We sell science toys online and want a cardboard solar toy car: a small van that a child of seven or older folds up, then drives across the living-room floor. Parents buy it as a gift that shows what sunlight can do. It charges on a windowsill and must also run in a dim room. It only has to run straight.

Most orders go by post as a large letter, and most returns of such toys come from crushed corners, lost small pieces and cars that do not move on the first day. The child builds it without glue, scissors or tools. Any battery stays out of a child's reach, but an adult can change it with an ordinary screwdriver. EN 71 and EN 62115 apply.

The maker is a small toy firm that moulds plastics and converts card. Its card folder cannot turn one flap on two separate creases. Assembly is by hand, without measuring jigs.

| Item | Target or limit |
|---|---|
| Yearly volume | 20,000 |
| Size, built | 110 x 70 x 60 mm at most |
| Mass, built | 45 g at most |
| Pack, outside | 250 x 180 x 25 mm at most |
| Speed, level floor | 2 km/h |
| Running time | 25 min |
| Power drawn while running | 0.07 W |
| Sun to restore one run | 8 h at most |
| Child's hand pressing on the bonnet | 50 N |
| Downward pull on the front end, battery still enclosed | 70 N |
| Protection | IP20, indoor use |
| Factory cost with pack | 6 euros, for a shop price of 20 |

# The design

**What the floor and the child ask of it**

At the 45 g limit the car weighs 0.44 N. I allow 7% for rolling and bearing drag, so wheels of 14 mm radius need 0.44 x 0.07 x 14 = 0.43 mN m. Driving is light work. The child sets the strength: 50 N on the bonnet and 70 N on the front end. The post sets the layout, because 25 mm must hold the thickest piece and the pack's own walls.

**Sun now or sun later**

A panel wired straight to the motor is the cheapest drive, but it stops in a dim room. So the panel charges a cell, and the car runs on the cell. At 1.2 V and 64 mA it draws 0.077 W, and 25 minutes take 27 mAh.

I choose one 80 mAh nickel-metal-hydride button cell that bears 8 mA without end. The 34 x 24 mm panel stands near 2.33 V when lightly loaded. A 100 ohm resistor and a Schottky diode then pass 7 to 8 mA, and no charging chip is needed, which helps the cost. With half as much again for charging losses, 27 x 1.5 / 7 gives 5.8 hours. A 40 mAh cell of the same kind would bear only 4 mA and need about ten hours.

**A finished module under a folded skin**

The child could build the whole car from card, but the gear centres must hold within about 0.1 mm, which folded card does not do. So the factory builds and tests a closed module with panel, cell, motor, gears and axles, and the child adds only card and four soft washers. That also catches cars that would fail on the first day, but not a cell run down in post or store; how long it keeps a run's charge is to be worked out.

The module is an ABS chassis, 37 mm wide with 1 mm walls, open below and closed by an ABS floor. Everything except the panel goes in from below. From the gear pan under the floor to the panel's crown it is 19.4 mm thick.

Fitted wheels of 28 mm would not go into the pack's 25 mm at all. The wheels therefore travel loose. Moulded ones would need another tool, so each wheel is six discs of the body's 0.5 mm card, cut on a steel-rule die. A cross on the hub keys them, and a soft washer snaps on to hold them.

**Sixteen to one in a shell 14 mm high**

At 2 km/h the wheels turn at about 380 rpm. A 7 x 14 mm coreless motor turns at about 6,900 rpm under this load, and at about 6,200 once cell and fuse have taken 0.1 V from it. A single stage from an 8-tooth pinion of module 0.3 would need a wheel of 130 teeth, 39 mm across. Two stages, 8 to 37 and 8 to 28, give 16.2 to 1 with wheels under 12 mm across. They climb forward from the rear axle, so the motor lies across the car under the deck.

The stalled motor gives 0.29 x 16 x 0.8 = 3.7 mN m at the axle, over eight times the need. With all of a 39 g car on the driven wheels and a friction of 0.8, they slip only at 4.3 mN m, so in that extreme case a blocked car could stall. With less than 86% of its weight there, it spins its wheels.

The gears are moulded: acetal for the pinion and axle gear, nylon for the compound gear between them. The compound gear has its own 1.5 mm journals and drops into slotted blocks. The floor's posts close those slots, and a foam pad on the floor presses the motor into its saddles.

**A hand on the bonnet**

The panel's centre is 2.8 mm behind the front axle, which takes 48 of the 50 N, or 24 N a wheel. Each wheel's middle is 9.15 mm outside the middle of its journal. A 2 mm wire bends to 24 x 9.15 / 0.785 = 280 MPa there. Boron steel, hardened and tempered to yield near 640 MPa, carries that. It also carries a hand at the panel's side edge, level with the axle, with 41 N on one wheel and about 480 MPa. At 1.5 mm the stress would be about 660 MPa, past the yield.

The axles run in moulded slots 2.1 mm wide. Each hub is pressed on a knurl until its blind bore meets the axle's end. That leaves 0.4 mm of end float without a jig. The drive axle has a seat and a shoulder upset on it, so its gear also finds its place by itself.

**A pull on the bumper**

Both bumpers are moulded on the floor. A downward pull at the front one pries the floor off round its two nearest screws. If the floor bore only on the rims of their bosses, 1.8 mm behind the screws, each screw would take about 190 N. Ribs of floor and chassis butt as far as 4.6 mm behind them, and the figure falls to 70 x 12.6 / 4.6 / 2 = 96 N. Two more screws hold the tail, a fifth takes the push of the motor's pad, and two hooks hold the middle.

**Card that holds without glue**

The body is one blank, about 124 x 143 mm flat. Glued corners are ruled out, so barbed tabs on the windscreen and back tuck into slits in the sides' flanges. A slit closed at both ends would leave its flange hinged on two creases, which the folder cannot turn. One more knife cut therefore crosses each flange, and its halves butt behind the tab.

The finished body drops over the chassis and holds on seven studs. The three at nose and tail have rims wider than their holes. The windscreen's foot tucks in behind the panel.

**Tools at 20,000 a year**

The volume carries moulds for the chassis, floor, hubs, washers and gears. The chassis needs two slides for its side studs. The floor and hubs are shaped for plain two-plate moulds: the room under each hub's barbs opens through its collar. The axles are cut from wire and knurled, and the drive axle is also cold headed. Motor, cell, panel, switch, plugs and screws are bought.

**Wiring, assembly and a new cell**

A small board carries the switch, the charging parts, a resettable fuse and three sockets. The charging parts and fuse are not in the model yet. The motor's plug has two poles, the panel's three and the cell's four, so the three go home in one order only. No lead crosses a moving joint.

The panel is glued in first. With the chassis on its deck, the board, motor, compound gear, both axles, a foam pad and the cell follow, then the plugs and the floor. To change the cell, an adult lifts off the card, drives out five screws and presses the hooks in through the side windows.

**Check against the brief**

The model that follows lacks the pack, the charging parts, the fuse and room for a stouter screwdriver. The speed test below holds up the disc die, and the buyer's answer on the screwdriver holds up the chassis and floor moulds.

- Volume: met by the choice of processes; 20,000 cars take 80,000 hubs and 480,000 discs.
- Size: met, 94 x 61.8 x 54.8 mm over bumpers, hub crosses and roof.
- Mass: met. The pieces add up to about 39 g.
- Pack: missed so far. The contents fit, but the pack itself is still to be designed, with its walls, corners that bear the post, and places for the loose discs and washers. The module is 19.4 mm thick, which leaves 5.6 mm for walls. Its 94 x 62 mm lies beside the flat card within 205 mm.
- Speed: not yet shown. 383 rpm x 88 mm = 2.02 km/h with 28 mm discs, only 1% over the target. Discs of 24.5 mm would reach only 383 x 77 mm = 1.77 km/h, 12% short, because cell and fuse take about 0.1 V from the motor and with it up to a tenth of the speed. It hangs on the motor's speed under load and is to be tested. That test must confirm the discs' size before the die is cut.
- Running time: met, since a full cell gives 80 / 64 = 1.25 hours and one run needs 27 mAh.
- Power: missed, at about 0.077 W or 10% over, from an estimated drag; to be tested. Discs of 24.5 mm would draw 0.072 W, still 3% over, and miss the speed. Will the buyer accept 0.077 W, since running time and recharge have room for it?
- Recharge: met, 5.8 hours, or about six and a half with a hot panel.
- Hand load: met for the axle; the panel, the 1 mm bonnet under it, the hubs and the card wheels are to be tested.
- Pull: to be tested. I estimate 23 MPa in the floor.
- IP20: met, with no opening in the closed module as wide as 12.5 mm.
- EN 71 and EN 62115: to be tested.
- Running straight: to be tested. The slots' 0.1 mm of play lets each axle skew by 0.1 / 35.3, or 0.16 degrees; if the car veers, they must be tighter.
- Building without glue, scissors or tools: met, as tabs tuck, card buttons on and washers snap by hand. Whether a seven-year-old's hands manage it is to be tested.
- Battery out of a child's reach: behind five screws, but not shown until the pull test.
- Cell access by an ordinary screwdriver: missed unless a small cross-head one will do, since a shank over 3.8 mm does not enter the screw towers. Does the buyer count that as ordinary? A stouter one needs larger screws, bosses and towers.
- Cost: not costed; pieces, tools, handwork and pack must be priced before release. Card wheels, a resistor for a charger and parts that find their own stops serve it.

Weak spots: the first gear mesh tolerates about 0.13 mm of centre error and its slots hold 0.1, so that mould needs watching. A stall draws 0.24 A, while the fuse holds 0.2 A and is only sure to trip at 0.5 A, so it guards against shorts more than stalls. A blocked motor may heat for 80 / 240 = 0.33 hours; its temperature must be worked out, and the fuse changed if that is too high. The cut flanges are weaker than closed slits. Card wheels will not stand a wet floor.

design.py (build123d, millimetres) builds the pieces and their assembly, and ends with product, the parts list, where each made piece names the folder of its shop programs. Its other words: bodies: what moves as one, the first standing still; joins: how the copies of a body hold; joints: a tree, each at 0 in the pose drawn; holds_by: the pair that keeps a setting, or hand, or load; flexible: thin and springy; stops: copies that meet at the end of a range; couples: gears, screws, belts and cables; rolls: how it runs on the floor; cables: drawn only; order: each copy with the way it comes from, and how far; show: about six seconds of the product at work; along: threaded on before the wire is fixed; yearly: how many are made in a year; spec: the ratings, loads, sizes and flows of such a product; turn: leaves its place by turning; drives: what moves each axis; tolerances: datums, sizes and fits that matter, by piece. Part 1 of 2:

FILE: design.py
"""Mini solar car: a folded card van on a moulded power module. x runs across, y from nose to tail, z up."""
from math import acos, atan, cos, degrees, pi, radians, sin, tan

from build123d import *


# ---- Axles and wheels
CARD = 0.5
WHEEL_D, DISCS = 28, 6
AXLE_Z = WHEEL_D / 2
FRONT_Y, REAR_Y = 11, 74.5
WHEEL_X = 25.3  # inner face of each stack of discs
FRONT_TURN, REAR_TURN = 27, -10
AXLE_D, AXLE_L, AXLE_POINT = 2, 54, 0.25
KNURL_L, KNURL_PITCH, KNURL_RISE = 4.5, 0.4, 0.08  # cross knurls, so much larger over their crests than the steel they are rolled on
KNURL_GRIP = 0.04  # hubs and gear are this much under that steel: 2% of lasting strain in acetal
BORE_LIMITS, SEAT_LIMITS = (-0.035, 0.035), (-0.05, 0)  # on the bores of hubs and gear, and on the steel under their knurls
AXLE_PLAY, END_FLOAT = 0.1, 0.4
SLEEVE_D = 4
SLEEVE_ROOT_D = 6  # behind the wheel
COLLAR_D, COLLAR_T = 10, 1.2  # behind the discs
CROSS_SPAN, CROSS_ARM, CROSS_CORE, CROSS_PROUD = 8.2, 1.2, 3.8, 0.9
CROSS_TAPER, CROSS_BARB, DISC_PLAY, WASHER_GRIP = 0.07, 0.35, 0.3, 0.2
WASHER_D, WASHER_T, WASHER_RIM, WASHER_DISH = 11, 1.7, 0.9, 0.25
STACK = DISCS * CARD
BARB_Z = STACK + WASHER_T - WASHER_DISH  # from the collar to the face that the barbs hold

# ---- Card body
FOLD_R = 0.5  # inside a crease
FOLD_OUT = FOLD_R + CARD
CREASE_W = pi / 2 * (FOLD_R + CARD / 2)  # a square fold, laid flat
HALF_W, ROOF_Z, BONNET_Z, SKIRT_Z = 19, 54.75, 25.75, 10.75
SCREEN_Y, SCREEN_LEAN, SCREEN_L = 33, 12.5, 28.6  # y at the roof; lengths run down the panel from the roof
FOOT_W, FOOT_L = 33, 31  # the windscreen's foot, which tucks in behind the solar panel
BACK_Y, BACK_L, TONGUE_W, TONGUE_L = 87, 40, 14, 43.5
SCREEN_WINDOW_W, SCREEN_WINDOW_H, SCREEN_WINDOW_DOWN, WINDOW_R = 27.5, 12, 10.2, 2
SIDE_WINDOW_Y, SIDE_WINDOW_TOP, SIDE_WINDOW_SILL, PILLAR_W = 49.3, 50.65, 37.25, 5.8
PORTHOLE_D, PORTHOLE_X, PORTHOLE_DOWN = 7.5, 9.75, 11.5
LAMP_FLAP_X, LAMP_FLAP_Z = 5.2, 14.75
NOTCH_W = 5  # round each axle
FLANGE_TOP, FRONT_FLANGE_END, REAR_FLANGE_END = 1.1, 28.5, 35.7
FLANGE_W, TAB_W = 4, 4  # beyond their creases
FRONT_SLIT, REAR_SLIT, SLIT_L = 6, 11, 17  # where each slit starts, and its length
LIP_PROUD, LIP_RUN, TAB_RUN = 0.3, 0.7, 1.2
TAB_BARB = 0.6  # beyond each end of the slit; the lowest barbs clear the deck by 0.4
KNIFE = 0.04  # a single cut of the die's rule, which leaves no waste
TAB_X = HALF_W - CARD - 0.05 - FOLD_OUT  # where a tab's crease starts
PANEL_HALF = HALF_W - FOLD_OUT  # flat half width of roof, windscreen and back
STUD_GRIP, STUD_RING = 0.08, 0.15  # card holes are this much under their studs; a dome stands this much over its neck

# ---- Chassis
WALL, DRAFT, RIB_DRAFT = 1, 1, 0.5
CHASSIS_HALF, NOSE_Y, TAIL_Y = HALF_W - CARD, CARD, BACK_Y - 2 * CARD
BASE_Z, SEAM_Z, DECK_Z, CORNER_R = 11.75, 14.55, BONNET_Z, 0.6
CEILING_Z, FLOOR_Z = DECK_Z - WALL, BASE_Z + WALL
LAMP_D, LAMP_X, LAMP_Z, LAMP_DOME = 4.6, 11.5, 20.95, 1.5
GRILLE_W, GRILLE_PROUD, GRILLE_R, RIM_R = 10, 0.5, 0.5, 0.3
STUD_D, STUD_Y, OVAL_L, OVAL_Y, STUD_Z, STUD_PROUD = 3.6, 4.4, 12, 42.8, 14.15, 0.5
TAIL_STUD_D, TAIL_STUD_Z, TAIL_STUD_DOME = 4.4, 16.95, 1
PANEL_W, PANEL_L, PANEL_T, PANEL_Z, PANEL_Y = 34, 24, 3, 23.25, 13.8
PANEL_EDGE_W, PANEL_EDGE_H = 3.5, 2  # the resin's rounded shoulder
RECESS_W, RECESS_L = PANEL_W + 1, PANEL_L + 0.6
FOOT_SLOT, LEDGE_H = 2.2, 0.8  # room behind the panel for the windscreen's foot, over a ledge that locates the panel
BAY_Z, BAY_END = PANEL_Z - WALL, PANEL_Y + RECESS_L / 2 + FOOT_SLOT + WALL  # ceiling under the bonnet
LEAD_WINDOW_X, LEAD_WINDOW_Y, LEAD_WINDOW = 12.5, 21, 6
JOURNAL_L, JOURNAL_PAD_W = 1.7, 5
WALL_CUT = 1.6  # how far the floor's end walls reach in
RIB, RIB_L, ROOT_R = 0.9, 3, 0.25
BOSS_D, BOSS_H, PILOT_D = 3.6, 5, 1.35
GUIDE_X, GUIDE_YS, GUIDE_H = -14, (42, 50), 4  # ribs that keep the motor lead by the wall

# ---- Floor and bumpers
FIT = 0.1  # between floor and chassis
STEP_Y, BUMPER_Y, BUMPER_Z, BUMPER_T, BUMPER_HALF, BUMPER_END_R = -1.8, -4.4, 12.35, 2.4, 18.2, 2.6
REAR_BUMPER_Y, REAR_BUMPER_Z, REAR_BUMPER_T, REAR_BUMPER_X, REAR_BUMPER_END_R = 89.6, 13.05, 2.5, 7.3, 2
PAN_GAP, PAN_SIDE = 0.3, 0.6  # room round each gear wheel in its pan, and beside it
SIDE_RIB_H = 3
HOOK_Y, HOOK_W, HOOK_Z, HOOK_BARB, HOOK_NOSE, HOOK_PLAY = 40, 4, 19.75, 0.6, 1.8, 0.2
TOWER_BORE, TOWER_D = 3.8, 5.8
SCREW_D, SCREW_L, SCREW_CLEAR = 1.7, 5, 2
CORNER_SCREW_X, CORNER_SCREW_IN = 10, 4.3  # two screws behind each bumper
HEEL_L, HEEL_W = 4.6, 1.2  # ribs of floor and chassis that butt behind each of them, and take a pull on the bumper
ENDS = ((NOSE_Y, 1, BAY_Z - BOSS_H), (TAIL_Y, -1, CEILING_Z - BOSS_H))  # y of the end wall, the way inward, end of its bosses

# ---- Drive: 8/37 and 8/28, 16 to 1; 6,200 rpm at the motor is 383 rpm and 2 km/h at the wheels
PINION_TEETH, COUNTER_TEETH, AXLE_TEETH, FIRST_MODULE, SECOND_MODULE = 8, 37, 28, 0.3, 0.4
# The first mesh runs from 0.14 under to 0.13 over its centres, which the slots hold within 0.1; the second from 0.19 under to 0.16 over, held within 0.14
SHIFT, DEDENDUM, BACKLASH = 0.33, 1.55, 0.36  # in modules
FIRST_STAGE, SECOND_STAGE = COUNTER_TEETH / PINION_TEETH, AXLE_TEETH / PINION_TEETH
FIRST_CENTRES, SECOND_CENTRES = FIRST_MODULE * (PINION_TEETH + COUNTER_TEETH) / 2, SECOND_MODULE * (PINION_TEETH + AXLE_TEETH) / 2
COUNTER_R, AXLE_GEAR_R = FIRST_MODULE * (COUNTER_TEETH / 2 + 1 - SHIFT), SECOND_MODULE * (AXLE_TEETH / 2 + 1 - SHIFT)  # over the tips
TRAIN_RISE, MOTOR_RISE = 28, 30  # from the axle up to the countershaft, and on to the motor
COUNTER_Y, COUNTER_Z = REAR_Y - SECOND_CENTRES * cos(radians(TRAIN_RISE)), AXLE_Z + SECOND_CENTRES * sin(radians(TRAIN_RISE))
MOTOR_Y, MOTOR_Z = COUNTER_Y - FIRST_CENTRES * cos(radians(MOTOR_RISE)), COUNTER_Z + FIRST_CENTRES * sin(radians(MOTOR_RISE))
PINION_TURN = 180 / PINION_TEETH - MOTOR_RISE + FIRST_STAGE * (180 - MOTOR_RISE + TRAIN_RISE)  # into mesh
MOTOR_D, MOTOR_L, SHAFT_D, SHAFT_L, SHAFT_GRIP = 7, 14, 1, 4, 0.02  # its face is on x = 0
PINION_X, PINION_HUB_D, PINION_HUB_L, PINION_W = 0.8, 3.4, 4, 3
PINION_LIMITS = (-0.03, 0.03)  # on its bore
COUNTER_WHEEL_W, THRUST_D, THRUST_L = 1.6, 2.2, 0.4
COUNTER_L = PINION_W + COUNTER_WHEEL_W + 2 * THRUST_L  # over its thrust faces
COUNTER_WHEEL_X = PINION_X + PINION_HUB_L + PINION_W / 2
COUNTER_X = COUNTER_WHEEL_X - PINION_W / 2  # middle of the compound gear
STUB_D, STUB_L, STUB_PLAY = 1.5, 2, 0.1  # the compound gear's own journals
BLOCK_T, BLOCK_W, BLOCK_LEAD = 1.6, 3.8, 0.5  # their bearings
BLOCK_XS = [COUNTER_X + side * (COUNTER_L + END_FLOAT + BLOCK_T) / 2 for side in (-1, 1)]
BLOCK_Z = COUNTER_Z - STUB_D / 2 - STUB_PLAY
AXLE_GEAR_W, GEAR_HUB_D, GEAR_L, GEAR_GAP = 1.8, 5, 4, 0.8  # the gap lies between the two gear wheels
GEAR_X = COUNTER_WHEEL_X - COUNTER_WHEEL_W / 2 - GEAR_GAP  # flat face of the axle gear
SEAT_D, SEAT_LEAD, SHOULDER_D, SHOULDER_T = 2.4, 0.5, 3.2, 0.8  # upset on the drive axle for its gear
PAN_Z = AXLE_Z - AXLE_GEAR_R - PAN_GAP - WALL
SADDLE_XS, SADDLE_W = (-2.5, -12.5), 10
SADDLE_Z, MOTOR_STOP_Z = MOTOR_Z - 1, MOTOR_Z + 2.2
MOTOR_PAD_X = sum(SADDLE_XS) / 2
GEAR_SCREW_Y = 69.8  # a fifth screw takes the push of the motor's pad, and keeps the floor shut on the gears' bearings
FLOOR_SCREWS = [*((side * CORNER_SCREW_X, y + way * CORNER_SCREW_IN, z) for y, way, z in ENDS for side in (-1, 1)),
                (MOTOR_PAD_X, GEAR_SCREW_Y, CEILING_Z - BOSS_H)]  # x, y, end of the boss

# ---- Electrics
CELL_D, CELL_T, CELL_Y, POCKET_H, KEY_H = 16, 6.8, 21.2, 7, 5  # sleeved 80 mAh button cell
CELL_TAB_L, CELL_TAB_W, CELL_TAB_T = 2.5, 2.5, 0.5  # solder tabs with their joints
PAD_D, PAD_T = 8, 4  # foam, squeezed by a third: under the motor, and over the cell, which it keeps off the hot bonnet
CELL_Z = FLOOR_Z + CELL_T
PAD_GAP = BAY_Z - CELL_Z
PLINTH_Z = MOTOR_Z - MOTOR_D / 2 - PAD_GAP
BOARD_W, BOARD_L, BOARD_T, BOARD_Y = 27, 16, 1, 45.5  # parts face the floor
BOARD_Z = CEILING_Z - BOSS_H
BOARD_HOLES = ((-10, 3.5), (10, 3.5))  # from the board's middle
SOCKET_XS = {"motor": -8, "cell": 0, "panel": 8}
POLES = {"motor": 2, "cell": 4, "panel": 3}  # so that the three plugs go home in one order only; the leads take the outer poles
SOCKET_RIM, SOCKET_L, SOCKET_H = 0.5, 4.25, 2.9  # JST SH, SM0xB-SRSS-TB
PLUG_L, PLUG_H, PLUG_IN, PLUG_PITCH, PLUG_GRIP = 5, 1.9, 3, 1, 0.02  # JST SH, SHR-0xV-S
SWITCH_L, SWITCH_W, SWITCH_H, KNOB, KNOB_H, THROW = 8.6, 4.4, 4.7, 2, 4, 2  # SS-12D07
SWITCH_Y = BOARD_Y + BOARD_HOLES[0][1]
SWITCH_PINS = ((-4.1, 1.5), (-2, 0.8), (0, 0.8), (2, 0.8), (4.1, 1.5))  # place and hole
MOUTH_Y, PARTS_Z = BOARD_Y - BOARD_L / 2 + 0.8, BOARD_Z - BOARD_T
LEAD_D, LEAD_Z = 0.5, PARTS_Z - SOCKET_H / 2  # 32 AWG

SIDES = (-1, 1)
FROM_BASE = (Align.CENTER, Align.CENTER, Align.MIN)
FROM_TOP = (Align.CENTER, Align.CENTER, Align.MAX)


def level(z):
    return Plane.XY.offset(z)


# ======== Card body: its panels as they are cut, then the folded piece

def end_axes(lean, way):
    """Down the windscreen (way -1) or the back (way 1), and out of it."""
    a = radians(lean)
    return Vector(0, way * sin(a), -cos(a)), Vector(0, way * cos(a), sin(a))


def on_side(y, lean, way, down, inward):
    """(y, z) of a place given down an end panel and inward from its outer face."""
    a = radians(lean)
    return y + way * (down * sin(a) - inward * cos(a)), ROOF_Z - down * cos(a) - inward * sin(a)


def setback(angle):
    """From a fold's sharp outer corner to the start of its crease."""
    return FOLD_OUT * tan(radians(angle / 2))


# y at the roof, lean, way, start of the slit, end of the side's flange
FRONT = (SCREEN_Y, SCREEN_LEAN, -1, FRONT_SLIT, FRONT_FLANGE_END)
REAR = (BACK_Y, 0, 1, REAR_SLIT, REAR_FLANGE_END)
FLANGE_IN = CARD + FOLD_OUT  # a flange's crease starts this far inside its end panel


def front_edge_y(z, inward):
    return SCREEN_Y - (ROOF_Z - z) * tan(radians(SCREEN_LEAN)) + inward / cos(radians(SCREEN_LEAN))


SIDE_TOP_Z = ROOF_Z - FOLD_OUT
SIDE_TOP_YS = (front_edge_y(SIDE_TOP_Z, FLANGE_IN), BACK_Y - FLANGE_IN)
ROOF_YS = (SCREEN_Y + setback(90 - SCREEN_LEAN), BACK_Y - setback(90))


def knife_slit(slit):
    """One cut in (out from the start of a flange's crease, down). What it frees stays flat as the side's lip, and leaves the tab its opening."""
    tip, end = FLANGE_IN + LIP_PROUD, slit + SLIT_L
    return [(0, slit), (CREASE_W, slit), (tip, slit + LIP_RUN), (tip, end - LIP_RUN), (CREASE_W, end), (0, end)]


def side_panel():
    """In (y, z)."""
    def lip(y, lean, way, slit, _):
        return [on_side(y, lean, way, down, FLANGE_IN - out) for out, down in knife_slit(slit)]

    with BuildSketch() as side:
        with BuildLine():
            Polyline((SIDE_TOP_YS[0], SIDE_TOP_Z), *lip(*FRONT), (front_edge_y(BONNET_Z, FLANGE_IN), BONNET_Z), (FOLD_OUT, BONNET_Z),
                     (FOLD_OUT, LAMP_FLAP_Z), (0.2, LAMP_FLAP_Z - 0.8), (0.2, SKIRT_Z), (BACK_Y - CARD, SKIRT_Z),
                     (BACK_Y - CARD, ROOF_Z - REAR_FLANGE_END - 1), (SIDE_TOP_YS[1], ROOF_Z - REAR_FLANGE_END),
                     *lip(*REAR)[::-1], (SIDE_TOP_YS[1], SIDE_TOP_Z), close=True)
        make_face()
        with BuildLine():
            FilletPolyline((SIDE_WINDOW_Y, SIDE_WINDOW_TOP), (front_edge_y(SIDE_WINDOW_TOP, PILLAR_W), SIDE_WINDOW_TOP),
                           (front_edge_y(SIDE_WINDOW_SILL, PILLAR_W), SIDE_WINDOW_SILL), (SIDE_WINDOW_Y, SIDE_WINDOW_SILL), radius=WINDOW_R, close=True)
        make_face(mode=Mode.SUBTRACT)
        with Locations((FRONT_Y, SKIRT_Z), (REAR_Y, SKIRT_Z)):
            SlotCenterToCenter(2 * (AXLE_Z - SKIRT_Z), NOTCH_W, rotation=90, mode=Mode.SUBTRACT)
        with Locations((STUD_Y, STUD_Z)):
            Circle((STUD_D - STUD_GRIP) / 2, mode=Mode.SUBTRACT)
        with Locations((OVAL_Y, STUD_Z)):
            Ellipse((OVAL_L - STUD_GRIP) / 2, (STUD_D - STUD_GRIP) / 2, mode=Mode.SUBTRACT)
    return side.sketch


def lamp_flap():
    """In (x, z)."""
    with BuildSketch() as flap:
        with Locations((LAMP_FLAP_X, LAMP_FLAP_Z)):
            Rectangle(PANEL_HALF - LAMP_FLAP_X, BONNET_Z - LAMP_FLAP_Z, align=(Align.MIN, Align.MIN))
        fillet(flap.vertices().group_by(Axis.X)[0], 0.5)
        with Locations((LAMP_X, LAMP_Z)):
            Circle((LAMP_D - STUD_GRIP) / 2 - STUD_RING, mode=Mode.SUBTRACT)
    return flap.sketch


def tab_span(slit):
    return slit + LIP_RUN, slit + SLIT_L - LIP_RUN


def end_outline(lean, slit, *foot):
    """Windscreen or back in (x, down), set in along its tabs' creases."""
    a, b = tab_span(slit)
    half = [(PANEL_HALF, setback(90 - lean)), (PANEL_HALF, a - TAB_RUN), (TAB_X, a), (TAB_X, b), (PANEL_HALF, b + TAB_RUN), *foot]
    return half + [(-x, down) for x, down in half[::-1]]


def screen_panel():
    with BuildSketch() as screen:
        Polygon(*end_outline(SCREEN_LEAN, FRONT_SLIT, (PANEL_HALF, SCREEN_L), (FOOT_W / 2, SCREEN_L), (FOOT_W / 2, FOOT_L)), align=None)
        fillet(screen.vertices().group_by(Axis.Y)[-1], 0.8)
        with Locations((0, SCREEN_WINDOW_DOWN)):
            RectangleRounded(SCREEN_WINDOW_W, SCREEN_WINDOW_H, WINDOW_R, mode=Mode.SUBTRACT)
    return screen.sketch


def back_panel():
    with BuildSketch() as back:
        Polygon(*end_outline(0, REAR_SLIT, (PANEL_HALF, BACK_L), (TONGUE_W / 2, BACK_L), (TONGUE_W / 2, TONGUE_L)), align=None)
        fillet(back.vertices().group_by(Axis.Y)[-1], 0.5)
        with Locations((-PORTHOLE_X, PORTHOLE_DOWN), (PORTHOLE_X, PORTHOLE_DOWN)):
            Circle(PORTHOLE_D / 2, mode=Mode.SUBTRACT)
        with Locations((0, ROOF_Z - TAIL_STUD_Z)):
            Circle((TAIL_STUD_D - STUD_GRIP) / 2 - STUD_RING, mode=Mode.SUBTRACT)
    return back.sketch


def flange_halves(slit, end):
    """A side's flange above and below the middle of its slit, in (out from the start of its crease, down), each from one end of its crease to the other."""
    # The folder turns no flap on two creases, so one more knife cut crosses the flange; its halves butt, and hook round the tab
    cut, middle, rim = knife_slit(slit), slit + SLIT_L / 2, CREASE_W + FLANGE_W
    return [[*path, (path[-1][0], middle), (rim, middle), (rim, edge + way * FLANGE_W), (CREASE_W, edge), (0, edge)]
            for path, edge, way in ((cut[:3], FLANGE_TOP, 1), (cut[:2:-1], end, -1))]


def flange_panel(slit, end):
    """In (out from its crease, down)."""
    with BuildSketch() as flange:
        for half, way in zip(flange_halves(slit, end), (-1, 1)):
            Polygon(*[(out - CREASE_W, down) for out, down in half[1:-1]][::way], align=None)
        with Locations((0, slit + SLIT_L / 2)):
            Rectangle(3 * FLANGE_W, KNIFE, mode=Mode.SUBTRACT)
    return flange.sketch


def tab_panel(slit):
    # A tuck tab in (out from its crease, down); its barbs lock behind the ends of the slit
    a, b = tab_span(slit)
    neck, barb = FOLD_R + 0.1, LIP_RUN + TAB_BARB
    with BuildSketch() as tab:
        Polygon((0, a), (neck, a), (neck, a - barb), (TAB_W, a + 1), (TAB_W, b - 1), (neck, b + barb), (neck, b), (0, b), align=None)
        fillet(tab.vertices().group_by(Axis.X)[-1], 2)
    return tab.sketch


def crease(start, end, onward, outward, angle=90):
    """The rounded fold along an edge of a panel's outer face."""
    start, end, onward, outward = (Vector(v) for v in (start, end, onward, outward))
    with BuildPart(mode=Mode.PRIVATE) as fold:
        with BuildSketch(Plane(start - outward * FOLD_OUT, outward, outward.cross(onward))):
            with BuildLine():
                outer, inner = CenterArc((0, 0), FOLD_OUT, 0, angle), CenterArc((0, 0), FOLD_R, 0, angle)
                Line(outer @ 0, inner @ 0)
                Line(outer @ 1, inner @ 1)
            make_face()
        extrude(amount=(end - start).length, dir=end - start)
    return fold.part


def make_body():
    across, along, up = Vector(1, 0, 0), Vector(0, 1, 0), Vector(0, 0, 1)
    with BuildPart() as body:
        # One side and its headlamp flap
        extrude(Plane.YZ.offset(HALF_W) * side_panel(), CARD, dir=-across)
        add(crease((HALF_W, FOLD_OUT, LAMP_FLAP_Z), (HALF_W, FOLD_OUT, BONNET_Z), -along, across))
        extrude(Plane.XZ * lamp_flap(), CARD, dir=along)
        add(crease((PANEL_HALF, SIDE_TOP_YS[0], ROOF_Z), (PANEL_HALF, SIDE_TOP_YS[1], ROOF_Z), across, up))
        # Its slit flanges, and the tabs that are tucked through them
        for y, lean, way, slit, end in (FRONT, REAR):
            down, out = end_axes(lean, way)
            top = Vector(0, y, ROOF_Z)
            root = top + across * HALF_W - out * FLANGE_IN
            for a, b in ((FLANGE_TOP, slit), (slit + SLIT_L, end)):
                add(crease(root + down * a, root + down * b, out, across))
            extrude(Plane(top + across * PANEL_HALF - out * CARD, -across, down.cross(across)) * flange_panel(slit, end), CARD, dir=-out)
            root = top + across * TAB_X
            a, b = tab_span(slit)
            add(crease(root + down * a, root + down * b, across, out))
            extrude(Plane(root + (across - out) * FOLD_OUT, -out, down.cross(out)) * tab_panel(slit), CARD, dir=-across)
        mirror(about=Plane.YZ)
        # Roof, windscreen and back
        with Locations((0, sum(ROOF_YS) / 2, ROOF_Z)):
            Box(2 * PANEL_HALF, ROOF_YS[1] - ROOF_YS[0], CARD, align=FROM_TOP)
        for (y, lean, way, *_), roof_y, panel in zip((FRONT, REAR), ROOF_YS, (screen_panel(), back_panel())):
            down, out = end_axes(lean, way)
            add(crease((-PANEL_HALF, roof_y, ROOF_Z), (PANEL_HALF, roof_y, ROOF_Z), along * way, up, 90 - lean))
            extrude(Plane((0, y, ROOF_Z), across, across.cross(down)) * panel, CARD, dir=-out)
    return body.part


# ======== Wheels

def cross(grow=0, span=CROSS_SPAN):
    """Section of a hub's cross, wider by grow."""
    with BuildSketch() as section:
        Circle((CROSS_CORE + grow) / 2)
        Rectangle(span + grow, CROSS_ARM + grow)
        Rectangle(CROSS_ARM + grow, span + grow)
    return section.sketch


def make_wheel_disc():
    hole = cross(DISC_PLAY)
    with BuildPart() as disc:
        with BuildSketch():
            Circle(WHEEL_D / 2)
            add(hole, mode=Mode.SUBTRACT)
        extrude(amount=CARD)
    return disc.part


HUB_SLEEVE_L = WHEEL_X - CHASSIS_HALF - END_FLOAT / 2
HUB_KNURL = (WHEEL_X - KNURL_L, WHEEL_X)  # along the axle: inside the thick root of the sleeve and the collar


def barb_windows():
    # The room under the four barbs, open through the collar so that the mould needs no slide
    neck = CROSS_SPAN / 2 - CROSS_BARB
    with BuildPart(mode=Mode.PRIVATE) as windows:
        for k in range(4):
            with BuildSketch(Plane.XZ.rotated((0, 0, 90 * k))):
                Polygon((neck - 0.06, -COLLAR_T), (COLLAR_D, -COLLAR_T), (COLLAR_D, BARB_Z), (neck, BARB_Z), align=None)
            extrude(amount=CROSS_ARM / 2 + FIT, both=True)
    return windows.part


def make_hub():
    """z = 0 is the collar's face under the discs."""
    seat, top, arm = STACK + WASHER_T, STACK + WASHER_T + CROSS_PROUD, CROSS_SPAN / 2
    with BuildPart() as hub:
        # The washer's seat: rounded arms whose barbed ends slope off, round a domed core
        with BuildSketch(Plane.XZ):
            Polygon((-arm, STACK), (arm, STACK), (arm, seat), (arm - 0.5, top - 0.1), (0.5 - arm, top - 0.1), (-arm, seat), align=None)
        extrude(amount=CROSS_ARM / 2, both=True)
        fillet(hub.edges().filter_by(Axis.X).group_by(Axis.Z)[-1], 0.5)
        add(hub.part.rotate(Axis.Z, 90))
        with BuildSketch(Plane.XZ) as core:
            Polygon((0, STACK), (CROSS_CORE / 2, STACK), (CROSS_CORE / 2, seat), (CROSS_CORE / 2 - 0.6, top), (0, top), align=None)
            fillet(core.vertices().group_by(Axis.Y)[-1].sort_by(Axis.X)[-1], 0.6)
        revolve(axis=Axis.Z)
        # The drafted cross that keys the discs, their collar, and the sleeve that runs against the chassis
        extrude(cross(CROSS_TAPER), STACK, taper=degrees(atan(CROSS_TAPER / 2 / STACK)))
        Cylinder(COLLAR_D / 2, COLLAR_T, align=FROM_TOP)
        with BuildSketch(level(-HUB_SLEEVE_L)):
            Circle(SLEEVE_D / 2)
        with BuildSketch(level(-COLLAR_T)):
            Circle(SLEEVE_ROOT_D / 2)
        loft()
        add(barb_windows(), mode=Mode.SUBTRACT)
        # Bore: a lead-in, a taper that guides the axle, and the knurl's seat; its floor stops on the axle's end, which sets the end float
        end, grip, mouth = AXLE_L / 2 - WHEEL_X, (AXLE_D - KNURL_GRIP) / 2, -HUB_SLEEVE_L
        with BuildSketch(Plane.XZ):
            Polygon((0, end), (0, mouth), (grip + 0.35, mouth), (grip + 0.04, mouth + 0.5), (grip, -KNURL_L), (grip, end), align=None)
        revolve(axis=Axis.Z, mode=Mode.SUBTRACT)
    return hub.part


def make_wheel_washer():
    """Soft: it stretches over the barbs and grips the cross behind them."""
    span = CROSS_SPAN - 2 * CROSS_BARB
    with BuildPart() as washer:
        with BuildSketch(Plane.XZ) as section:
            rim, dish = WASHER_D / 2, WASHER_T - WASHER_DISH
            Polygon((0, 0), (rim, 0), (rim, WASHER_T), (rim - WASHER_RIM + 0.2, WASHER_T), (rim - WASHER_RIM - 0.4, dish), (0, dish), align=None)
            fillet([v for v in section.vertices() if v.X > 0 and v.Y > 0], 0.5)
        revolve(axis=Axis.Z)
        extrude(cross(-WASHER_GRIP, span), WASHER_T, mode=Mode.SUBTRACT)
        extrude(cross(0.36 - WASHER_GRIP, span), 0.3, taper=35, mode=Mode.SUBTRACT)  # lead-in
    return washer.part


def make_axle():
    # The rolled knurls under the hubs are drawn plain
    with BuildPart() as axle:
        Cylinder(AXLE_D / 2, AXLE_L)
        chamfer(axle.edges().filter_by(GeomType.CIRCLE), AXLE_POINT)
    return axle.part


def gear_seat():
    # In (r, z): the shoulder that stops the gear, and the seat, so thick that the gear passes a hub's knurl without touching it
    stop, wire, seat, rim = GEAR_X - GEAR_L, AXLE_D / 2, SEAT_D / 2, SHOULDER_D / 2
    back = stop - SHOULDER_T
    return [(wire, back - 0.2), (wire + 0.2, back), (rim - 0.2, back), (rim, back + 0.2), (rim, stop - 0.1), (rim - 0.1, stop), (seat, stop), (seat, GEAR_X - SEAT_LEAD), (wire, GEAR_X)]


def make_drive_axle():
    # The rolled knurls under hubs and gear are drawn plain
    with BuildPart() as axle:
        add(make_axle())
        with BuildSketch(Plane.XZ):
            Polygon(*gear_seat(), align=None)
        revolve(axis=Axis.Z)
    return axle.part


# ======== Gears

def teeth(count, module):
    """Involute teeth with deep round roots, one of them on +x. Pinions are shifted out; the wheels give the backlash."""
    pinion, pressure = count == PINION_TEETH, radians(20)
    shift = SHIFT if pinion else -SHIFT
    pitch = module * count / 2
    base, root, tip = pitch * cos(pressure), pitch + module * (shift - DEDENDUM), pitch + module * (shift + 1)
    thick = module * (pi / 2 + 2 * shift * tan(pressure) - (0 if pinion else BACKLASH))

    def flank(r, k, side):
        roll = acos(min(base / r, 1))
        a = 2 * pi * k / count + side * (thick / (2 * pitch) + tan(pressure) - pressure - tan(roll) + roll)
        return r * cos(a), r * sin(a)

    with BuildSketch() as gear:
        with BuildLine():
            for k in range(count):
                for side in SIDES:
                    ThreePointArc(*(flank(r, k, side) for r in (base, (base + tip) / 2, tip)))
                RadiusArc(flank(tip, k, -1), flank(tip, k, 1), -tip)
                gap = 2 * pi * (k + 0.5) / count
                ThreePointArc(flank(base, k, 1), (root * cos(gap), root * sin(gap)), flank(base, k + 1, -1))
        make_face()
    return gear.sketch


def make_pinion():
    """The press fit lies in a plain hub, whose blind bore stops on the shaft's end; the teeth beyond are solid."""
    with BuildPart() as pinion:
        Cylinder(PINION_HUB_D / 2, PINION_HUB_L, align=FROM_BASE)
        extrude(level(PINION_HUB_L) * teeth(PINION_TEETH, FIRST_MODULE), PINION_W)
        with Locations(Plane(origin=(0, 0, 0), z_dir=(0, 0, -1))):
            CounterSinkHole((SHAFT_D - SHAFT_GRIP) / 2, SHAFT_D / 2 + 0.2, SHAFT_L - PINION_X, 60)
    return pinion.part


def make_compound_gear():
    """One piece with its journals; z = 0 is midway between its thrust faces."""
    start = THRUST_L - COUNTER_L / 2
    with BuildPart() as gear:
        Cylinder(STUB_D / 2, COUNTER_L + 2 * STUB_L)
        chamfer(gear.edges().filter_by(GeomType.CIRCLE), 0.3)
        Cylinder(THRUST_D / 2, COUNTER_L)
        extrude(level(start) * teeth(PINION_TEETH, SECOND_MODULE), PINION_W)
        extrude(level(start + PINION_W) * teeth(COUNTER_TEETH, FIRST_MODULE), COUNTER_WHEEL_W)
    return gear.part


def make_axle_gear():
    with BuildPart() as gear:
        extrude(teeth(AXLE_TEETH, SECOND_MODULE), AXLE_GEAR_W)
        Cylinder(GEAR_HUB_D / 2, GEAR_L, align=FROM_BASE)
        with Locations((0, 0, GEAR_L)):
            CounterSinkHole((SEAT_D - KNURL_GRIP) / 2, SEAT_D / 2 + 0.15, GEAR_L, 40)
    return gear.part


# ======== Power module

MIDDLE_Y, CHASSIS_L = (NOSE_Y + TAIL_Y) / 2, TAIL_Y - NOSE_Y


def domed_stud(d, dome):
    """Along z: a neck through the card, then a dome whose rim buttons the flap down."""
    neck, rim = d / 2 - STUD_RING, CARD + 2 * STUD_RING
    with BuildPart(mode=Mode.PRIVATE) as stud:
        with BuildSketch(Plane.XZ):
            with BuildLine():
                Polyline((0, CARD + dome), (0, -WALL), (neck, -WALL), (neck, CARD), (d / 2, rim))
                TangentArc((0, CARD + dome), (d / 2, rim), tangent=(1, 0))
            make_face()
        revolve(axis=Axis.Z)
    return stud.part


def open_slot(y, z, width, mouth_z, lead):
    """In (y, z): a round-topped slot about (y, z), flared where it opens downward."""
    r = width / 2
    with BuildSketch() as slot:
        with BuildLine():
            ThreePointArc((y - r, z), (y, z + r), (y + r, z))
            Polyline((y + r, z), (y + r, mouth_z + lead), (y + r + lead, mouth_z), (y - r - lead, mouth_z), (y - r, mouth_z + lead), (y - r, z))
        make_face()
    return slot.sketch


def roots(builder, z):
    """Where the ribs or bosses just added meet the wall at z."""
    return builder.edges(Select.LAST).filter_by(Plane.XY).filter_by_position(Axis.Z, z - 0.01, z + 0.01)


def end_face(y, z, way, foot=BASE_Z):
    """In (y, z), from the deck down: a face that looks along way and stands furthest out at (y, z)."""
    return [(y - way * abs(height - z) * tan(radians(RIB_DRAFT)), height) for height in (DECK_Z, z, foot)]


def grille():
    with BuildPart(mode=Mode.PRIVATE) as block:
        with BuildSketch(Plane.YZ) as section:
            Polygon(*end_face(-GRILLE_PROUD, LAMP_Z, -1, SEAM_Z), (NOSE_Y + 0.5, SEAM_Z), (NOSE_Y + 0.5, DECK_Z), align=None)
            fillet(section.vertices().group_by(Axis.Y)[-1].sort_by(Axis.X)[0], 0.9)
        extrude(amount=GRILLE_W / 2, both=True)
        fillet([e for e in block.edges().filter_by(Plane.YZ) if e.center().Y < NOSE_Y + 0.49 and e.center().Z > SEAM_Z + 0.1], GRILLE_R)
    return block.part


def chassis_room():
    # The inside of the shell
    with BuildPart(mode=Mode.PRIVATE) as room:
        with BuildSketch(level(BASE_Z)):
            with Locations((0, MIDDLE_Y)):
                RectangleRounded(2 * (CHASSIS_HALF - WALL), CHASSIS_L - 2 * WALL, 1)
        extrude(amount=CEILING_Z - BASE_Z, taper=DRAFT)
        fillet(room.edges().group_by(Axis.Z)[-1], 0.4)
    return room.part


def make_chassis():
    with BuildPart() as chassis:
        # Shell, open below; slides form its sides, and its ends are drafted both ways from their studs, where the mould parts
        with BuildSketch(level(BASE_Z)):
            with Locations((0, MIDDLE_Y)):
                RectangleRounded(2 * CHASSIS_HALF, CHASSIS_L, CORNER_R)
        extrude(amount=DECK_Z - BASE_Z)
        fillet(chassis.edges().group_by(Axis.Z)[-1], RIM_R)
        with BuildSketch(Plane.YZ):
            Polygon(*end_face(NOSE_Y, LAMP_Z, -1), *end_face(TAIL_Y, TAIL_STUD_Z, 1)[::-1], align=None)
        extrude(amount=HALF_W, both=True, mode=Mode.INTERSECT)
        add(chassis_room(), mode=Mode.SUBTRACT)
        # Bonnet recess with a rounded rim, the slot for the windscreen's foot, and a window for the panel's lead
        with Locations((0, NOSE_Y + WALL / 2, BAY_Z)):
            Box(2 * CHASSIS_HALF - WALL, BAY_END - NOSE_Y - WALL / 2, CEILING_Z - BAY_Z + 0.5, align=(Align.CENTER, Align.MIN, Align.MIN))
        with BuildSketch(level(DECK_Z)):
            with Locations((0, PANEL_Y + FOOT_SLOT / 2)):
                RectangleRounded(RECESS_W, RECESS_L + FOOT_SLOT, 0.4)
        extrude(amount=PANEL_Z - DECK_Z, taper=DRAFT, mode=Mode.SUBTRACT)
        fillet(chassis.faces().sort_by(Axis.Z)[-1].inner_wires()[0].edges(), RIM_R)
        with Locations((0, PANEL_Y + RECESS_L / 2, PANEL_Z)):
            Box(RECESS_W + WALL / 2, FOOT_SLOT + WALL / 2, LEDGE_H, align=(Align.CENTER, Align.MIN, Align.MIN))
        with BuildSketch(level(BAY_Z)):
            with Locations((LEAD_WINDOW_X, LEAD_WINDOW_Y)):
                RectangleRounded(LEAD_WINDOW, LEAD_WINDOW, 1)
        extrude(amount=WALL, mode=Mode.SUBTRACT)
        # The end walls stop at the seam, on the floor's
        with Locations((0, NOSE_Y, SEAM_Z), (0, TAIL_Y, SEAM_Z)):
            Box(2 * HALF_W, 2 * WALL_CUT, SEAM_Z, align=FROM_TOP, mode=Mode.SUBTRACT)
        # Grille, headlamps and tail stud
        add(grille())
        lamp, tail_stud = domed_stud(LAMP_D, LAMP_DOME), domed_stud(TAIL_STUD_D, TAIL_STUD_DOME)
        with Locations(*(Plane((side * LAMP_X, NOSE_Y, LAMP_Z), z_dir=(0, -1, 0)) for side in SIDES)):
            add(lamp)
        with Locations(Plane((0, TAIL_Y + CARD, TAIL_STUD_Z), z_dir=(0, 1, 0))):
            add(tail_stud)
        # Round and oval side studs: pegs, on which the flaps and tabs keep the card's sides
        for side in SIDES:
            with BuildSketch(Plane.YZ.offset(side * CHASSIS_HALF)):
                with Locations((STUD_Y, STUD_Z)):
                    Circle(STUD_D / 2)
                with Locations((OVAL_Y, STUD_Z)):
                    Ellipse(OVAL_L / 2, STUD_D / 2)
            extrude(amount=side * (CARD + STUD_PROUD))
        tips = chassis.faces().filter_by(Plane.YZ).group_by(Axis.X)
        fillet([edge for face in tips[0] + tips[-1] for edge in face.edges()], 0.45)

        # Axle journals: pads behind the side walls, slotted from below; the car's weight keeps each axle in its slots' crowns
        for y, ceiling in ((FRONT_Y, BAY_Z), (REAR_Y, CEILING_Z)):
            with BuildSketch(level(FLOOR_Z)):
                with Locations(*((side * (CHASSIS_HALF - JOURNAL_L + WALL / 2), y) for side in SIDES)):
                    Rectangle(WALL, JOURNAL_PAD_W)
            extrude(amount=ceiling - FLOOR_Z, taper=-RIB_DRAFT)
            extrude(Plane.YZ * open_slot(y, AXLE_Z - AXLE_PLAY / 2, AXLE_D + AXLE_PLAY, BASE_Z, 0.3), HALF_W, both=True, mode=Mode.SUBTRACT)
        # Windows for the floor's hooks, which are pressed in through them to open it
        with Locations((0, HOOK_Y, HOOK_Z - HOOK_PLAY)):
            Box(2 * HALF_W, HOOK_W + 0.6, HOOK_NOSE + 3 * HOOK_PLAY, align=FROM_BASE, mode=Mode.SUBTRACT)

        # Motor saddles and the compound gear's bearing blocks
        with BuildSketch(level(SADDLE_Z)):
            with Locations(*((x, MOTOR_Y) for x in SADDLE_XS)):
                Rectangle(WALL, SADDLE_W)
        extrude(amount=CEILING_Z - SADDLE_Z, taper=-RIB_DRAFT)
        with BuildSketch(level(BLOCK_Z)):
            with Locations(*((x, COUNTER_Y) for x in BLOCK_XS)):
                Rectangle(BLOCK_T, BLOCK_W)
        extrude(amount=CEILING_Z - BLOCK_Z, taper=-RIB_DRAFT)
        fillet(roots(chassis, CEILING_Z), ROOT_R)
        chamfer(chassis.edges().filter_by(Axis.Y).sort_by_distance((COUNTER_X, COUNTER_Y, BLOCK_Z))[:2], BLOCK_LEAD)  # leads the gear in between them
        # Motor and gear lie in the crowns of their slots: the pad presses the one there, and the drive the other
        extrude(Plane.YZ * open_slot(MOTOR_Y, MOTOR_Z - FIT / 2, MOTOR_D + FIT, SADDLE_Z, 0.3), MOTOR_L, dir=(-1, 0, 0), mode=Mode.SUBTRACT)
        extrude(Plane.YZ.offset(COUNTER_X) * open_slot(COUNTER_Y, COUNTER_Z - STUB_PLAY / 2, STUB_D + STUB_PLAY, BLOCK_Z, 0.3), COUNTER_L / 2 + STUB_L, both=True, mode=Mode.SUBTRACT)
        # The motor's end stops
        with BuildSketch(level(MOTOR_STOP_Z)):
            with Locations(*(((side * (MOTOR_L + END_FLOAT + RIB) - MOTOR_L) / 2, MOTOR_Y) for side in SIDES)):
                Rectangle(RIB, RIB_L)
        extrude(amount=CEILING_Z - MOTOR_STOP_Z, taper=-RIB_DRAFT)

        # Cell pocket with its lead-in, two keys for the cell's tab, and guides for the motor's lead
        with BuildSketch(level(BAY_Z - POCKET_H)):
            with Locations((0, CELL_Y)):
                with PolarLocations(CELL_D / 2 + 2 * FIT + RIB / 2, 4, 45):
                    Rectangle(RIB, RIB_L)
        extrude(amount=POCKET_H, taper=-RIB_DRAFT)
        fillet(roots(chassis, BAY_Z), ROOT_R)
        with Locations((0, CELL_Y, BAY_Z - POCKET_H)):
            Cone(CELL_D / 2 + 0.6, CELL_D / 2, 1, align=FROM_BASE, mode=Mode.SUBTRACT)
        with BuildSketch(level(BAY_Z - KEY_H)):
            with Locations(*((-(CELL_D + RIB_L) / 2 - 2 * FIT, CELL_Y + side * ((CELL_TAB_W + RIB) / 2 + FIT)) for side in SIDES)):
                Rectangle(RIB_L, RIB)
        extrude(amount=KEY_H, taper=-RIB_DRAFT)
        with BuildSketch(level(CEILING_Z - GUIDE_H)):
            with Locations(*((GUIDE_X, y) for y in GUIDE_YS)):
                Rectangle(RIB, RIB_L)
        extrude(amount=GUIDE_H, taper=-RIB_DRAFT)
        fillet(roots(chassis, CEILING_Z), ROOT_R)
        # Screw bosses for floor and board; a heel rib ties each of the corner ones to its end wall
        bosses = [*FLOOR_SCREWS, *((x, BOARD_Y + y, BOARD_Z) for x, y in BOARD_HOLES)]
        for x, y, z in bosses:
            with BuildSketch(level(z)):
                with Locations((x, y)):
                    Circle(BOSS_D / 2)
            extrude(amount=BOSS_H, taper=-RIB_DRAFT)
            fillet(roots(chassis, z + BOSS_H), ROOT_R)
        for y, way, z in ENDS:
            reach = CORNER_SCREW_IN + HEEL_L
            with BuildSketch(level(z)):
                with Locations(*((side * CORNER_SCREW_X, y + way * (reach + WALL / 2) / 2) for side in SIDES)):
                    Rectangle(HEEL_W, reach - WALL / 2)
            extrude(amount=BOSS_H, taper=-RIB_DRAFT)
        with Locations(*bosses):
            Cone(PILOT_D / 2, PILOT_D / 2 - BOSS_H * tan(radians(0.6)), BOSS_H, align=FROM_BASE, mode=Mode.SUBTRACT)
            Cone(SCREW_D / 2 + 0.05, PILOT_D / 2 - 0.05, 0.5, align=FROM_BASE, mode=Mode.SUBTRACT)
    return chassis.part


FLOOR_HALF, END_WALL = CHASSIS_HALF - WALL - 2 * FIT, WALL_CUT - FIT


def bar(x0, x1, y0, y1, z, thick, end_r, way):
    """A round-nosed bumper bar whose nose points along way, rounded off at both ends."""
    with BuildPart(mode=Mode.PRIVATE) as rail:
        with BuildSketch(level(z)) as plan:
            Polygon((x0, y0), (x1, y0), (x1, y1), (x0, y1), align=None)
            fillet(plan.vertices().group_by(Axis.Y)[-1 if way > 0 else 0], end_r)
        extrude(amount=thick / 2, both=True)
        root = y0 if way > 0 else y1
        fillet([e for e in rail.edges().filter_by(Plane.XY) if abs(e.center().Y - root) > 0.01], thick / 2 - 0.1)
    return rail.part


def pans(grow):
    """The room in the floor for both gear wheels and for the axle gear's hub and shoulder, larger by grow."""
    rooms = ((REAR_Y, AXLE_Z, AXLE_GEAR_R, GEAR_X - AXLE_GEAR_W, GEAR_X),
             (REAR_Y, AXLE_Z, GEAR_HUB_D / 2, GEAR_X - GEAR_L - SHOULDER_T, GEAR_X - AXLE_GEAR_W),
             (COUNTER_Y, COUNTER_Z, COUNTER_R, COUNTER_WHEEL_X - COUNTER_WHEEL_W / 2, COUNTER_WHEEL_X + COUNTER_WHEEL_W / 2))
    with BuildPart(mode=Mode.PRIVATE) as bowl:
        for y, z, r, x0, x1 in rooms:
            rim, x0, x1 = r + PAN_GAP + grow, x0 - PAN_SIDE - grow, x1 + PAN_SIDE + grow
            lean = rim * tan(radians(2 * DRAFT))
            with BuildSketch(Plane((0, y, z))) as section:
                Polygon((x1 + lean, 0), (x1, rim), (x0, rim), (x0 - lean, 0), align=None)
                fillet(section.vertices().group_by(Axis.Y)[-1], ROOT_R + grow)
            revolve(axis=Axis((0, y, z), (1, 0, 0)))
        split(bisect_by=level(FLOOR_Z), keep=Keep.BOTTOM)
    return bowl.part

def make_floor():
    with BuildPart() as floor:
        # Front bumper: a step under the card flaps, and the bar
        with BuildSketch(level(BASE_Z)) as step:
            with Locations((0, STEP_Y)):
                Rectangle(2 * CHASSIS_HALF - 2 * FIT, NOSE_Y + END_WALL - STEP_Y, align=(Align.CENTER, Align.MIN))
            fillet(step.vertices().group_by(Axis.Y)[0], 1.4)
        extrude(amount=SEAM_Z - BASE_Z)
        fillet([e for e in floor.edges().group_by(Axis.Z)[-1] if e.center().Y < NOSE_Y + WALL], 0.8)
        add(bar(-BUMPER_HALF, BUMPER_HALF, BUMPER_Y, NOSE_Y, BUMPER_Z, BUMPER_T, BUMPER_END_R, -1))
        # Plate, tail wall and the two rear bumper bars
        with Locations((0, MIDDLE_Y, BASE_Z)):
            Box(2 * FLOOR_HALF, CHASSIS_L - WALL, WALL, align=FROM_BASE)
        with Locations((0, TAIL_Y - END_WALL / 2, BASE_Z)):
            Box(2 * CHASSIS_HALF - 2 * FIT, END_WALL, SEAM_Z - BASE_Z, align=FROM_BASE)
        for x0, x1 in ((REAR_BUMPER_X, BUMPER_HALF), (-BUMPER_HALF, -REAR_BUMPER_X)):
            add(bar(x0, x1, TAIL_Y, REAR_BUMPER_Y, REAR_BUMPER_Z, REAR_BUMPER_T, REAR_BUMPER_END_R, 1))
        # The front bumper is cored from below
        with BuildSketch(level(BUMPER_Z - BUMPER_T / 2)):
            with Locations((0, (BUMPER_Y + NOSE_Y) / 2 + 0.2)):
                SlotOverall(2 * BUMPER_HALF - 4, 2.2)
        extrude(amount=BUMPER_T - WALL, taper=DRAFT, mode=Mode.SUBTRACT)
        # Side ribs, which stiffen it and lead into the chassis, from each journal pad to the hook
        with BuildSketch(level(FLOOR_Z)):
            for y0, y1 in ((FRONT_Y, HOOK_Y), (HOOK_Y, REAR_Y)):
                with Locations(*((side * (FLOOR_HALF - 0.55), (y0 + y1) / 2) for side in SIDES)):
                    Rectangle(1.1, y1 - y0 - JOURNAL_PAD_W - 1.5)
        extrude(amount=SIDE_RIB_H, taper=DRAFT)
        # Tongues that close the axle slots
        with Locations(*((side * (CHASSIS_HALF - FIT - JOURNAL_L / 2), y, BASE_Z) for side in SIDES for y in (FRONT_Y, REAR_Y))):
            Box(JOURNAL_L, AXLE_D, AXLE_Z - AXLE_D / 2 - AXLE_PLAY - BASE_Z, align=FROM_BASE)
        # Snap hooks
        for side in SIDES:
            with BuildSketch(Plane.XZ.offset(-HOOK_Y)):
                outline = ((0, FLOOR_Z), (0.07, HOOK_Z), (HOOK_BARB, HOOK_Z), (HOOK_BARB, HOOK_Z + 0.3), (-0.2, HOOK_Z + HOOK_NOSE), (-0.8, HOOK_Z + HOOK_NOSE), (-WALL, FLOOR_Z))
                Polygon(*[(side * (FLOOR_HALF + x), z) for x, z in outline][::side], align=None)
            extrude(amount=HOOK_W / 2, both=True)
        # Pans round the gear wheels, with a flat for the sprue
        add(pans(WALL))
        with Locations((GEAR_X - AXLE_GEAR_W / 2, REAR_Y, PAN_Z)):
            Cylinder(AXLE_GEAR_W / 2 + PAN_SIDE / 2, WALL / 2, align=FROM_BASE)
        add(pans(0), mode=Mode.SUBTRACT)
        # Screw towers
        for x, y, z in FLOOR_SCREWS:
            with BuildSketch(level(z)):
                with Locations((x, y)):
                    Circle(TOWER_D / 2)
            extrude(amount=FLOOR_Z - z, taper=-DRAFT)
        # A web joins each corner tower to its bumper, and a heel bears on the chassis behind it
        for y, way, z in ENDS:
            with BuildSketch(level(SEAM_Z)):
                with Locations(*((side * CORNER_SCREW_X, y + way * (CORNER_SCREW_IN + WALL) / 2) for side in SIDES)):
                    Rectangle(TOWER_D - WALL, CORNER_SCREW_IN - WALL)
            extrude(amount=FLOOR_Z - SEAM_Z, taper=-RIB_DRAFT)
            with BuildSketch(level(z)):
                with Locations(*((side * CORNER_SCREW_X, y + way * (CORNER_SCREW_IN + HEEL_L / 2)) for side in SIDES)):
                    Rectangle(HEEL_W, HEEL_L)
            extrude(amount=FLOOR_Z - z, taper=-RIB_DRAFT)
        # Hollow plinth for the motor's pad, webbed to the fifth tower, with two ribs that catch the motor in a knock
        plinth_l, plinth_w, rib_z = SADDLE_XS[0] - SADDLE_XS[1] + WALL, PAD_D + WALL, MOTOR_Z - MOTOR_D / 2 - 2 * FIT
        with BuildSketch(level(PLINTH_Z)):
            with Locations((MOTOR_PAD_X, MOTOR_Y)):
                Rectangle(plinth_l, plinth_w)
                Rectangle(TOWER_D - WALL, GEAR_SCREW_Y - MOTOR_Y, align=(Align.CENTER, Align.MIN))
        extrude(amount=FLOOR_Z - PLINTH_Z)
        with BuildSketch(level(BASE_Z)):
            with Locations((MOTOR_PAD_X, MOTOR_Y)):
                RectangleRounded(plinth_l - 2 * WALL, plinth_w - 2 * WALL, 0.5)
        extrude(amount=PLINTH_Z - FLOOR_Z, taper=DRAFT, mode=Mode.SUBTRACT)
        with BuildSketch(level(PLINTH_Z)):
            with Locations(*((x, MOTOR_Y) for x in SADDLE_XS)):
                Rectangle(WALL, RIB_L)
        extrude(amount=rib_z - PLINTH_Z, taper=RIB_DRAFT)
        # Posts that butt on the bearing blocks and close their slots; a rib ties the nearer one to that tower
        with BuildSketch(level(BLOCK_Z)):
            with Locations(*((x + side * (BLOCK_T - WALL) / 2, COUNTER_Y) for x, side in zip(BLOCK_XS, SIDES))):
                Rectangle(WALL, BLOCK_W)
        extrude(amount=FLOOR_Z - BLOCK_Z, taper=-RIB_DRAFT)
        with BuildSketch(level(FLOOR_Z + SIDE_RIB_H)):
            with Locations((MOTOR_PAD_X, (GEAR_SCREW_Y + COUNTER_Y) / 2)):
                Rectangle(BLOCK_XS[0] - MOTOR_PAD_X, RIB, align=(Align.MIN, Align.CENTER))
        extrude(amount=-SIDE_RIB_H, taper=-RIB_DRAFT)
        # The towers' bores
        for x, y, z in FLOOR_SCREWS:
            with BuildSketch(level(z - WALL)):
                with Locations((x, y)):
                    Circle(TOWER_BORE / 2)
            extrude(amount=BASE_Z - z + WALL, taper=-DRAFT, mode=Mode.SUBTRACT)
            with Locations((x, y, z)):
                Hole(SCREW_CLEAR / 2, WALL)
        # Slot for the switch's knob
        with BuildSketch(level(BASE_Z)):
            with Locations((0, SWITCH_Y)):
                RectangleRounded(KNOB + THROW + 1, KNOB + 1, 0.5)
        extrude(amount=WALL, mode=Mode.SUBTRACT)
    return floor.part


def make_board():
    # The parts stand on +z; in the car it hangs turned over about y
    with BuildPart() as board:
        with BuildSketch():
            RectangleRounded(BOARD_W, BOARD_L, 1)
            with Locations(*BOARD_HOLES):
                Circle(SCREW_CLEAR / 2, mode=Mode.SUBTRACT)
            for x, hole in SWITCH_PINS:
                with Locations((x, SWITCH_Y - BOARD_Y)):
                    Circle(hole / 2, mode=Mode.SUBTRACT)
        extrude(amount=BOARD_T)
    return board.part


def make_pad():
    # Drawn as cut, so it reaches into the cell or motor by its squeeze
    with BuildPart() as pad:
        Cylinder(PAD_D / 2, PAD_T, align=FROM_BASE)
    return pad.part


# ======== Bought parts

def make_solar_panel():
    """A flat board under a resin dome, whose shoulder blends round the corners."""
    with BuildPart() as panel:
        with BuildSketch():
            RectangleRounded(PANEL_W, PANEL_L, 0.4)
        extrude(amount=PANEL_T - PANEL_EDGE_H)
        for angle in range(0, 91, 15):
            inset = PANEL_EDGE_W * (1 - cos(radians(angle)))
            with BuildSketch(level(PANEL_T - PANEL_EDGE_H * (1 - sin(radians(angle))))):
                RectangleRounded(PANEL_W - 2 * inset, PANEL_L - 2 * inset, 0.4 + 2.5 * sin(radians(angle)))
        loft()
    return panel.part


def make_motor():
    with BuildPart() as motor:
        Cylinder(MOTOR_D / 2, MOTOR_L, align=FROM_TOP)
        chamfer(motor.edges().filter_by(GeomType.CIRCLE), 0.3)
        Hole(SHAFT_D / 2 + 0.02, MOTOR_L - 2)
    return motor.part


def make_motor_rotor():
    # The fine knurl under the pinion's hub, 1.04 over its crests, is drawn plain
    with BuildPart() as rotor:
        with Locations((0, 0, SHAFT_L)):
            Cylinder(SHAFT_D / 2, SHAFT_L + MOTOR_L - 2.1, align=FROM_TOP)
        chamfer(rotor.edges().filter_by(GeomType.CIRCLE), 0.1)
    return rotor.part


def make_cell():
    with BuildPart() as cell:
        Cylinder(CELL_D / 2, CELL_T, align=FROM_TOP)
        fillet(cell.edges().filter_by(GeomType.CIRCLE), 0.8)
        with Locations((-CELL_D / 2, 0, -CELL_TAB_T / 2), (-CELL_D / 2, 0, CELL_TAB_T / 2 - CELL_T)):
            Box(2 * CELL_TAB_L, CELL_TAB_W, CELL_TAB_T)
    return cell.part


def make_switch():
    with BuildPart() as switch:
        Box(SWITCH_L, SWITCH_W, SWITCH_H, align=FROM_BASE)
        with Locations((0, 0, SWITCH_H)):
            Box(KNOB + THROW, KNOB + 0.1, 2, align=FROM_TOP, mode=Mode.SUBTRACT)
        for x, hole in SWITCH_PINS:
            with Locations((x, 0, 0)):
                Box(0.3, hole - 0.3, 2.5, align=FROM_TOP)
    return switch.part


def make_switch_knob():
    with BuildPart() as knob:
        with Locations((0, 0, SWITCH_H - 1.95)):
            Box(KNOB, KNOB, KNOB_H + 1.95, align=FROM_BASE)
        chamfer(knob.edges().group_by(Axis.Z)[-1], 0.3)
    return knob.part


def socket(poles):
    """The mouth is on y = 0 and faces -y; the plug's key runs in its groove."""
    wide = (poles + 1) * PLUG_PITCH
    with BuildPart() as housing:
        Box(wide + 2 * SOCKET_RIM, SOCKET_L, SOCKET_H, align=(Align.CENTER, Align.MIN, Align.MIN))
        with Locations((0, 0, SOCKET_H / 2)):
            Box(wide - PLUG_GRIP, 2 * PLUG_IN, PLUG_H - PLUG_GRIP, mode=Mode.SUBTRACT)
        with Locations((0, 0, (SOCKET_H - PLUG_H) / 2)):
            Box(1.1, 2 * PLUG_IN, 0.5, mode=Mode.SUBTRACT)
    return housing.part


def plug(poles):
    wide = (poles + 1) * PLUG_PITCH
    with BuildPart() as housing:
        with Locations((0, PLUG_IN - PLUG_L / 2, SOCKET_H / 2)):
            Box(wide, PLUG_L, PLUG_H)
        with Locations((0, PLUG_IN - PLUG_L / 2, (SOCKET_H - PLUG_H) / 2)):
            Box(1, PLUG_L, 0.4)
        with Locations((0, PLUG_IN - PLUG_L + 0.5, SOCKET_H / 2)):
            Box(wide + 2 * SOCKET_RIM, 1, PLUG_H)
    return housing.part


def make_motor_socket():
    return socket(POLES["motor"])


def make_cell_socket():
    return socket(POLES["cell"])


def make_panel_socket():
    return socket(POLES["panel"])


def make_motor_plug():
    return plug(POLES["motor"])


def make_cell_plug():
    return plug(POLES["cell"])


def make_panel_plug():
    return plug(POLES["panel"])


def make_screw():
    with BuildPart() as screw:
        with BuildSketch(Plane.XZ):
            Polygon((0, -SCREW_L), (0.15, -SCREW_L), (SCREW_D / 2, 0.8 * SCREW_D - SCREW_L), (SCREW_D / 2, 0), (1.6, 0), (1.6, 0.8), (1.1, 1.4), (0, 1.4), align=None)
        revolve(axis=Axis.Z)
        with Locations((0, 0, 1.4)):
            Box(1.7, 0.4, 0.8, align=FROM_TOP, mode=Mode.SUBTRACT)
            Box(0.4, 1.7, 0.8, align=FROM_TOP, mode=Mode.SUBTRACT)
    return screw.part


# ======== Assembly

def on_shaft(x, y, z, turn=0, way=1):
    """A piece's z along way * x, its x turned from +y toward +z."""
    return Plane((x, y, z), (0, cos(radians(turn)), sin(radians(turn))), (way, 0, 0)).location


def hanging(x, y, z):
    return Location((x, y, z), (0, 180, 0))


WHEELS = [(side, y, turn) for y, turn in ((FRONT_Y, FRONT_TURN), (REAR_Y, REAR_TURN)) for side in SIDES]
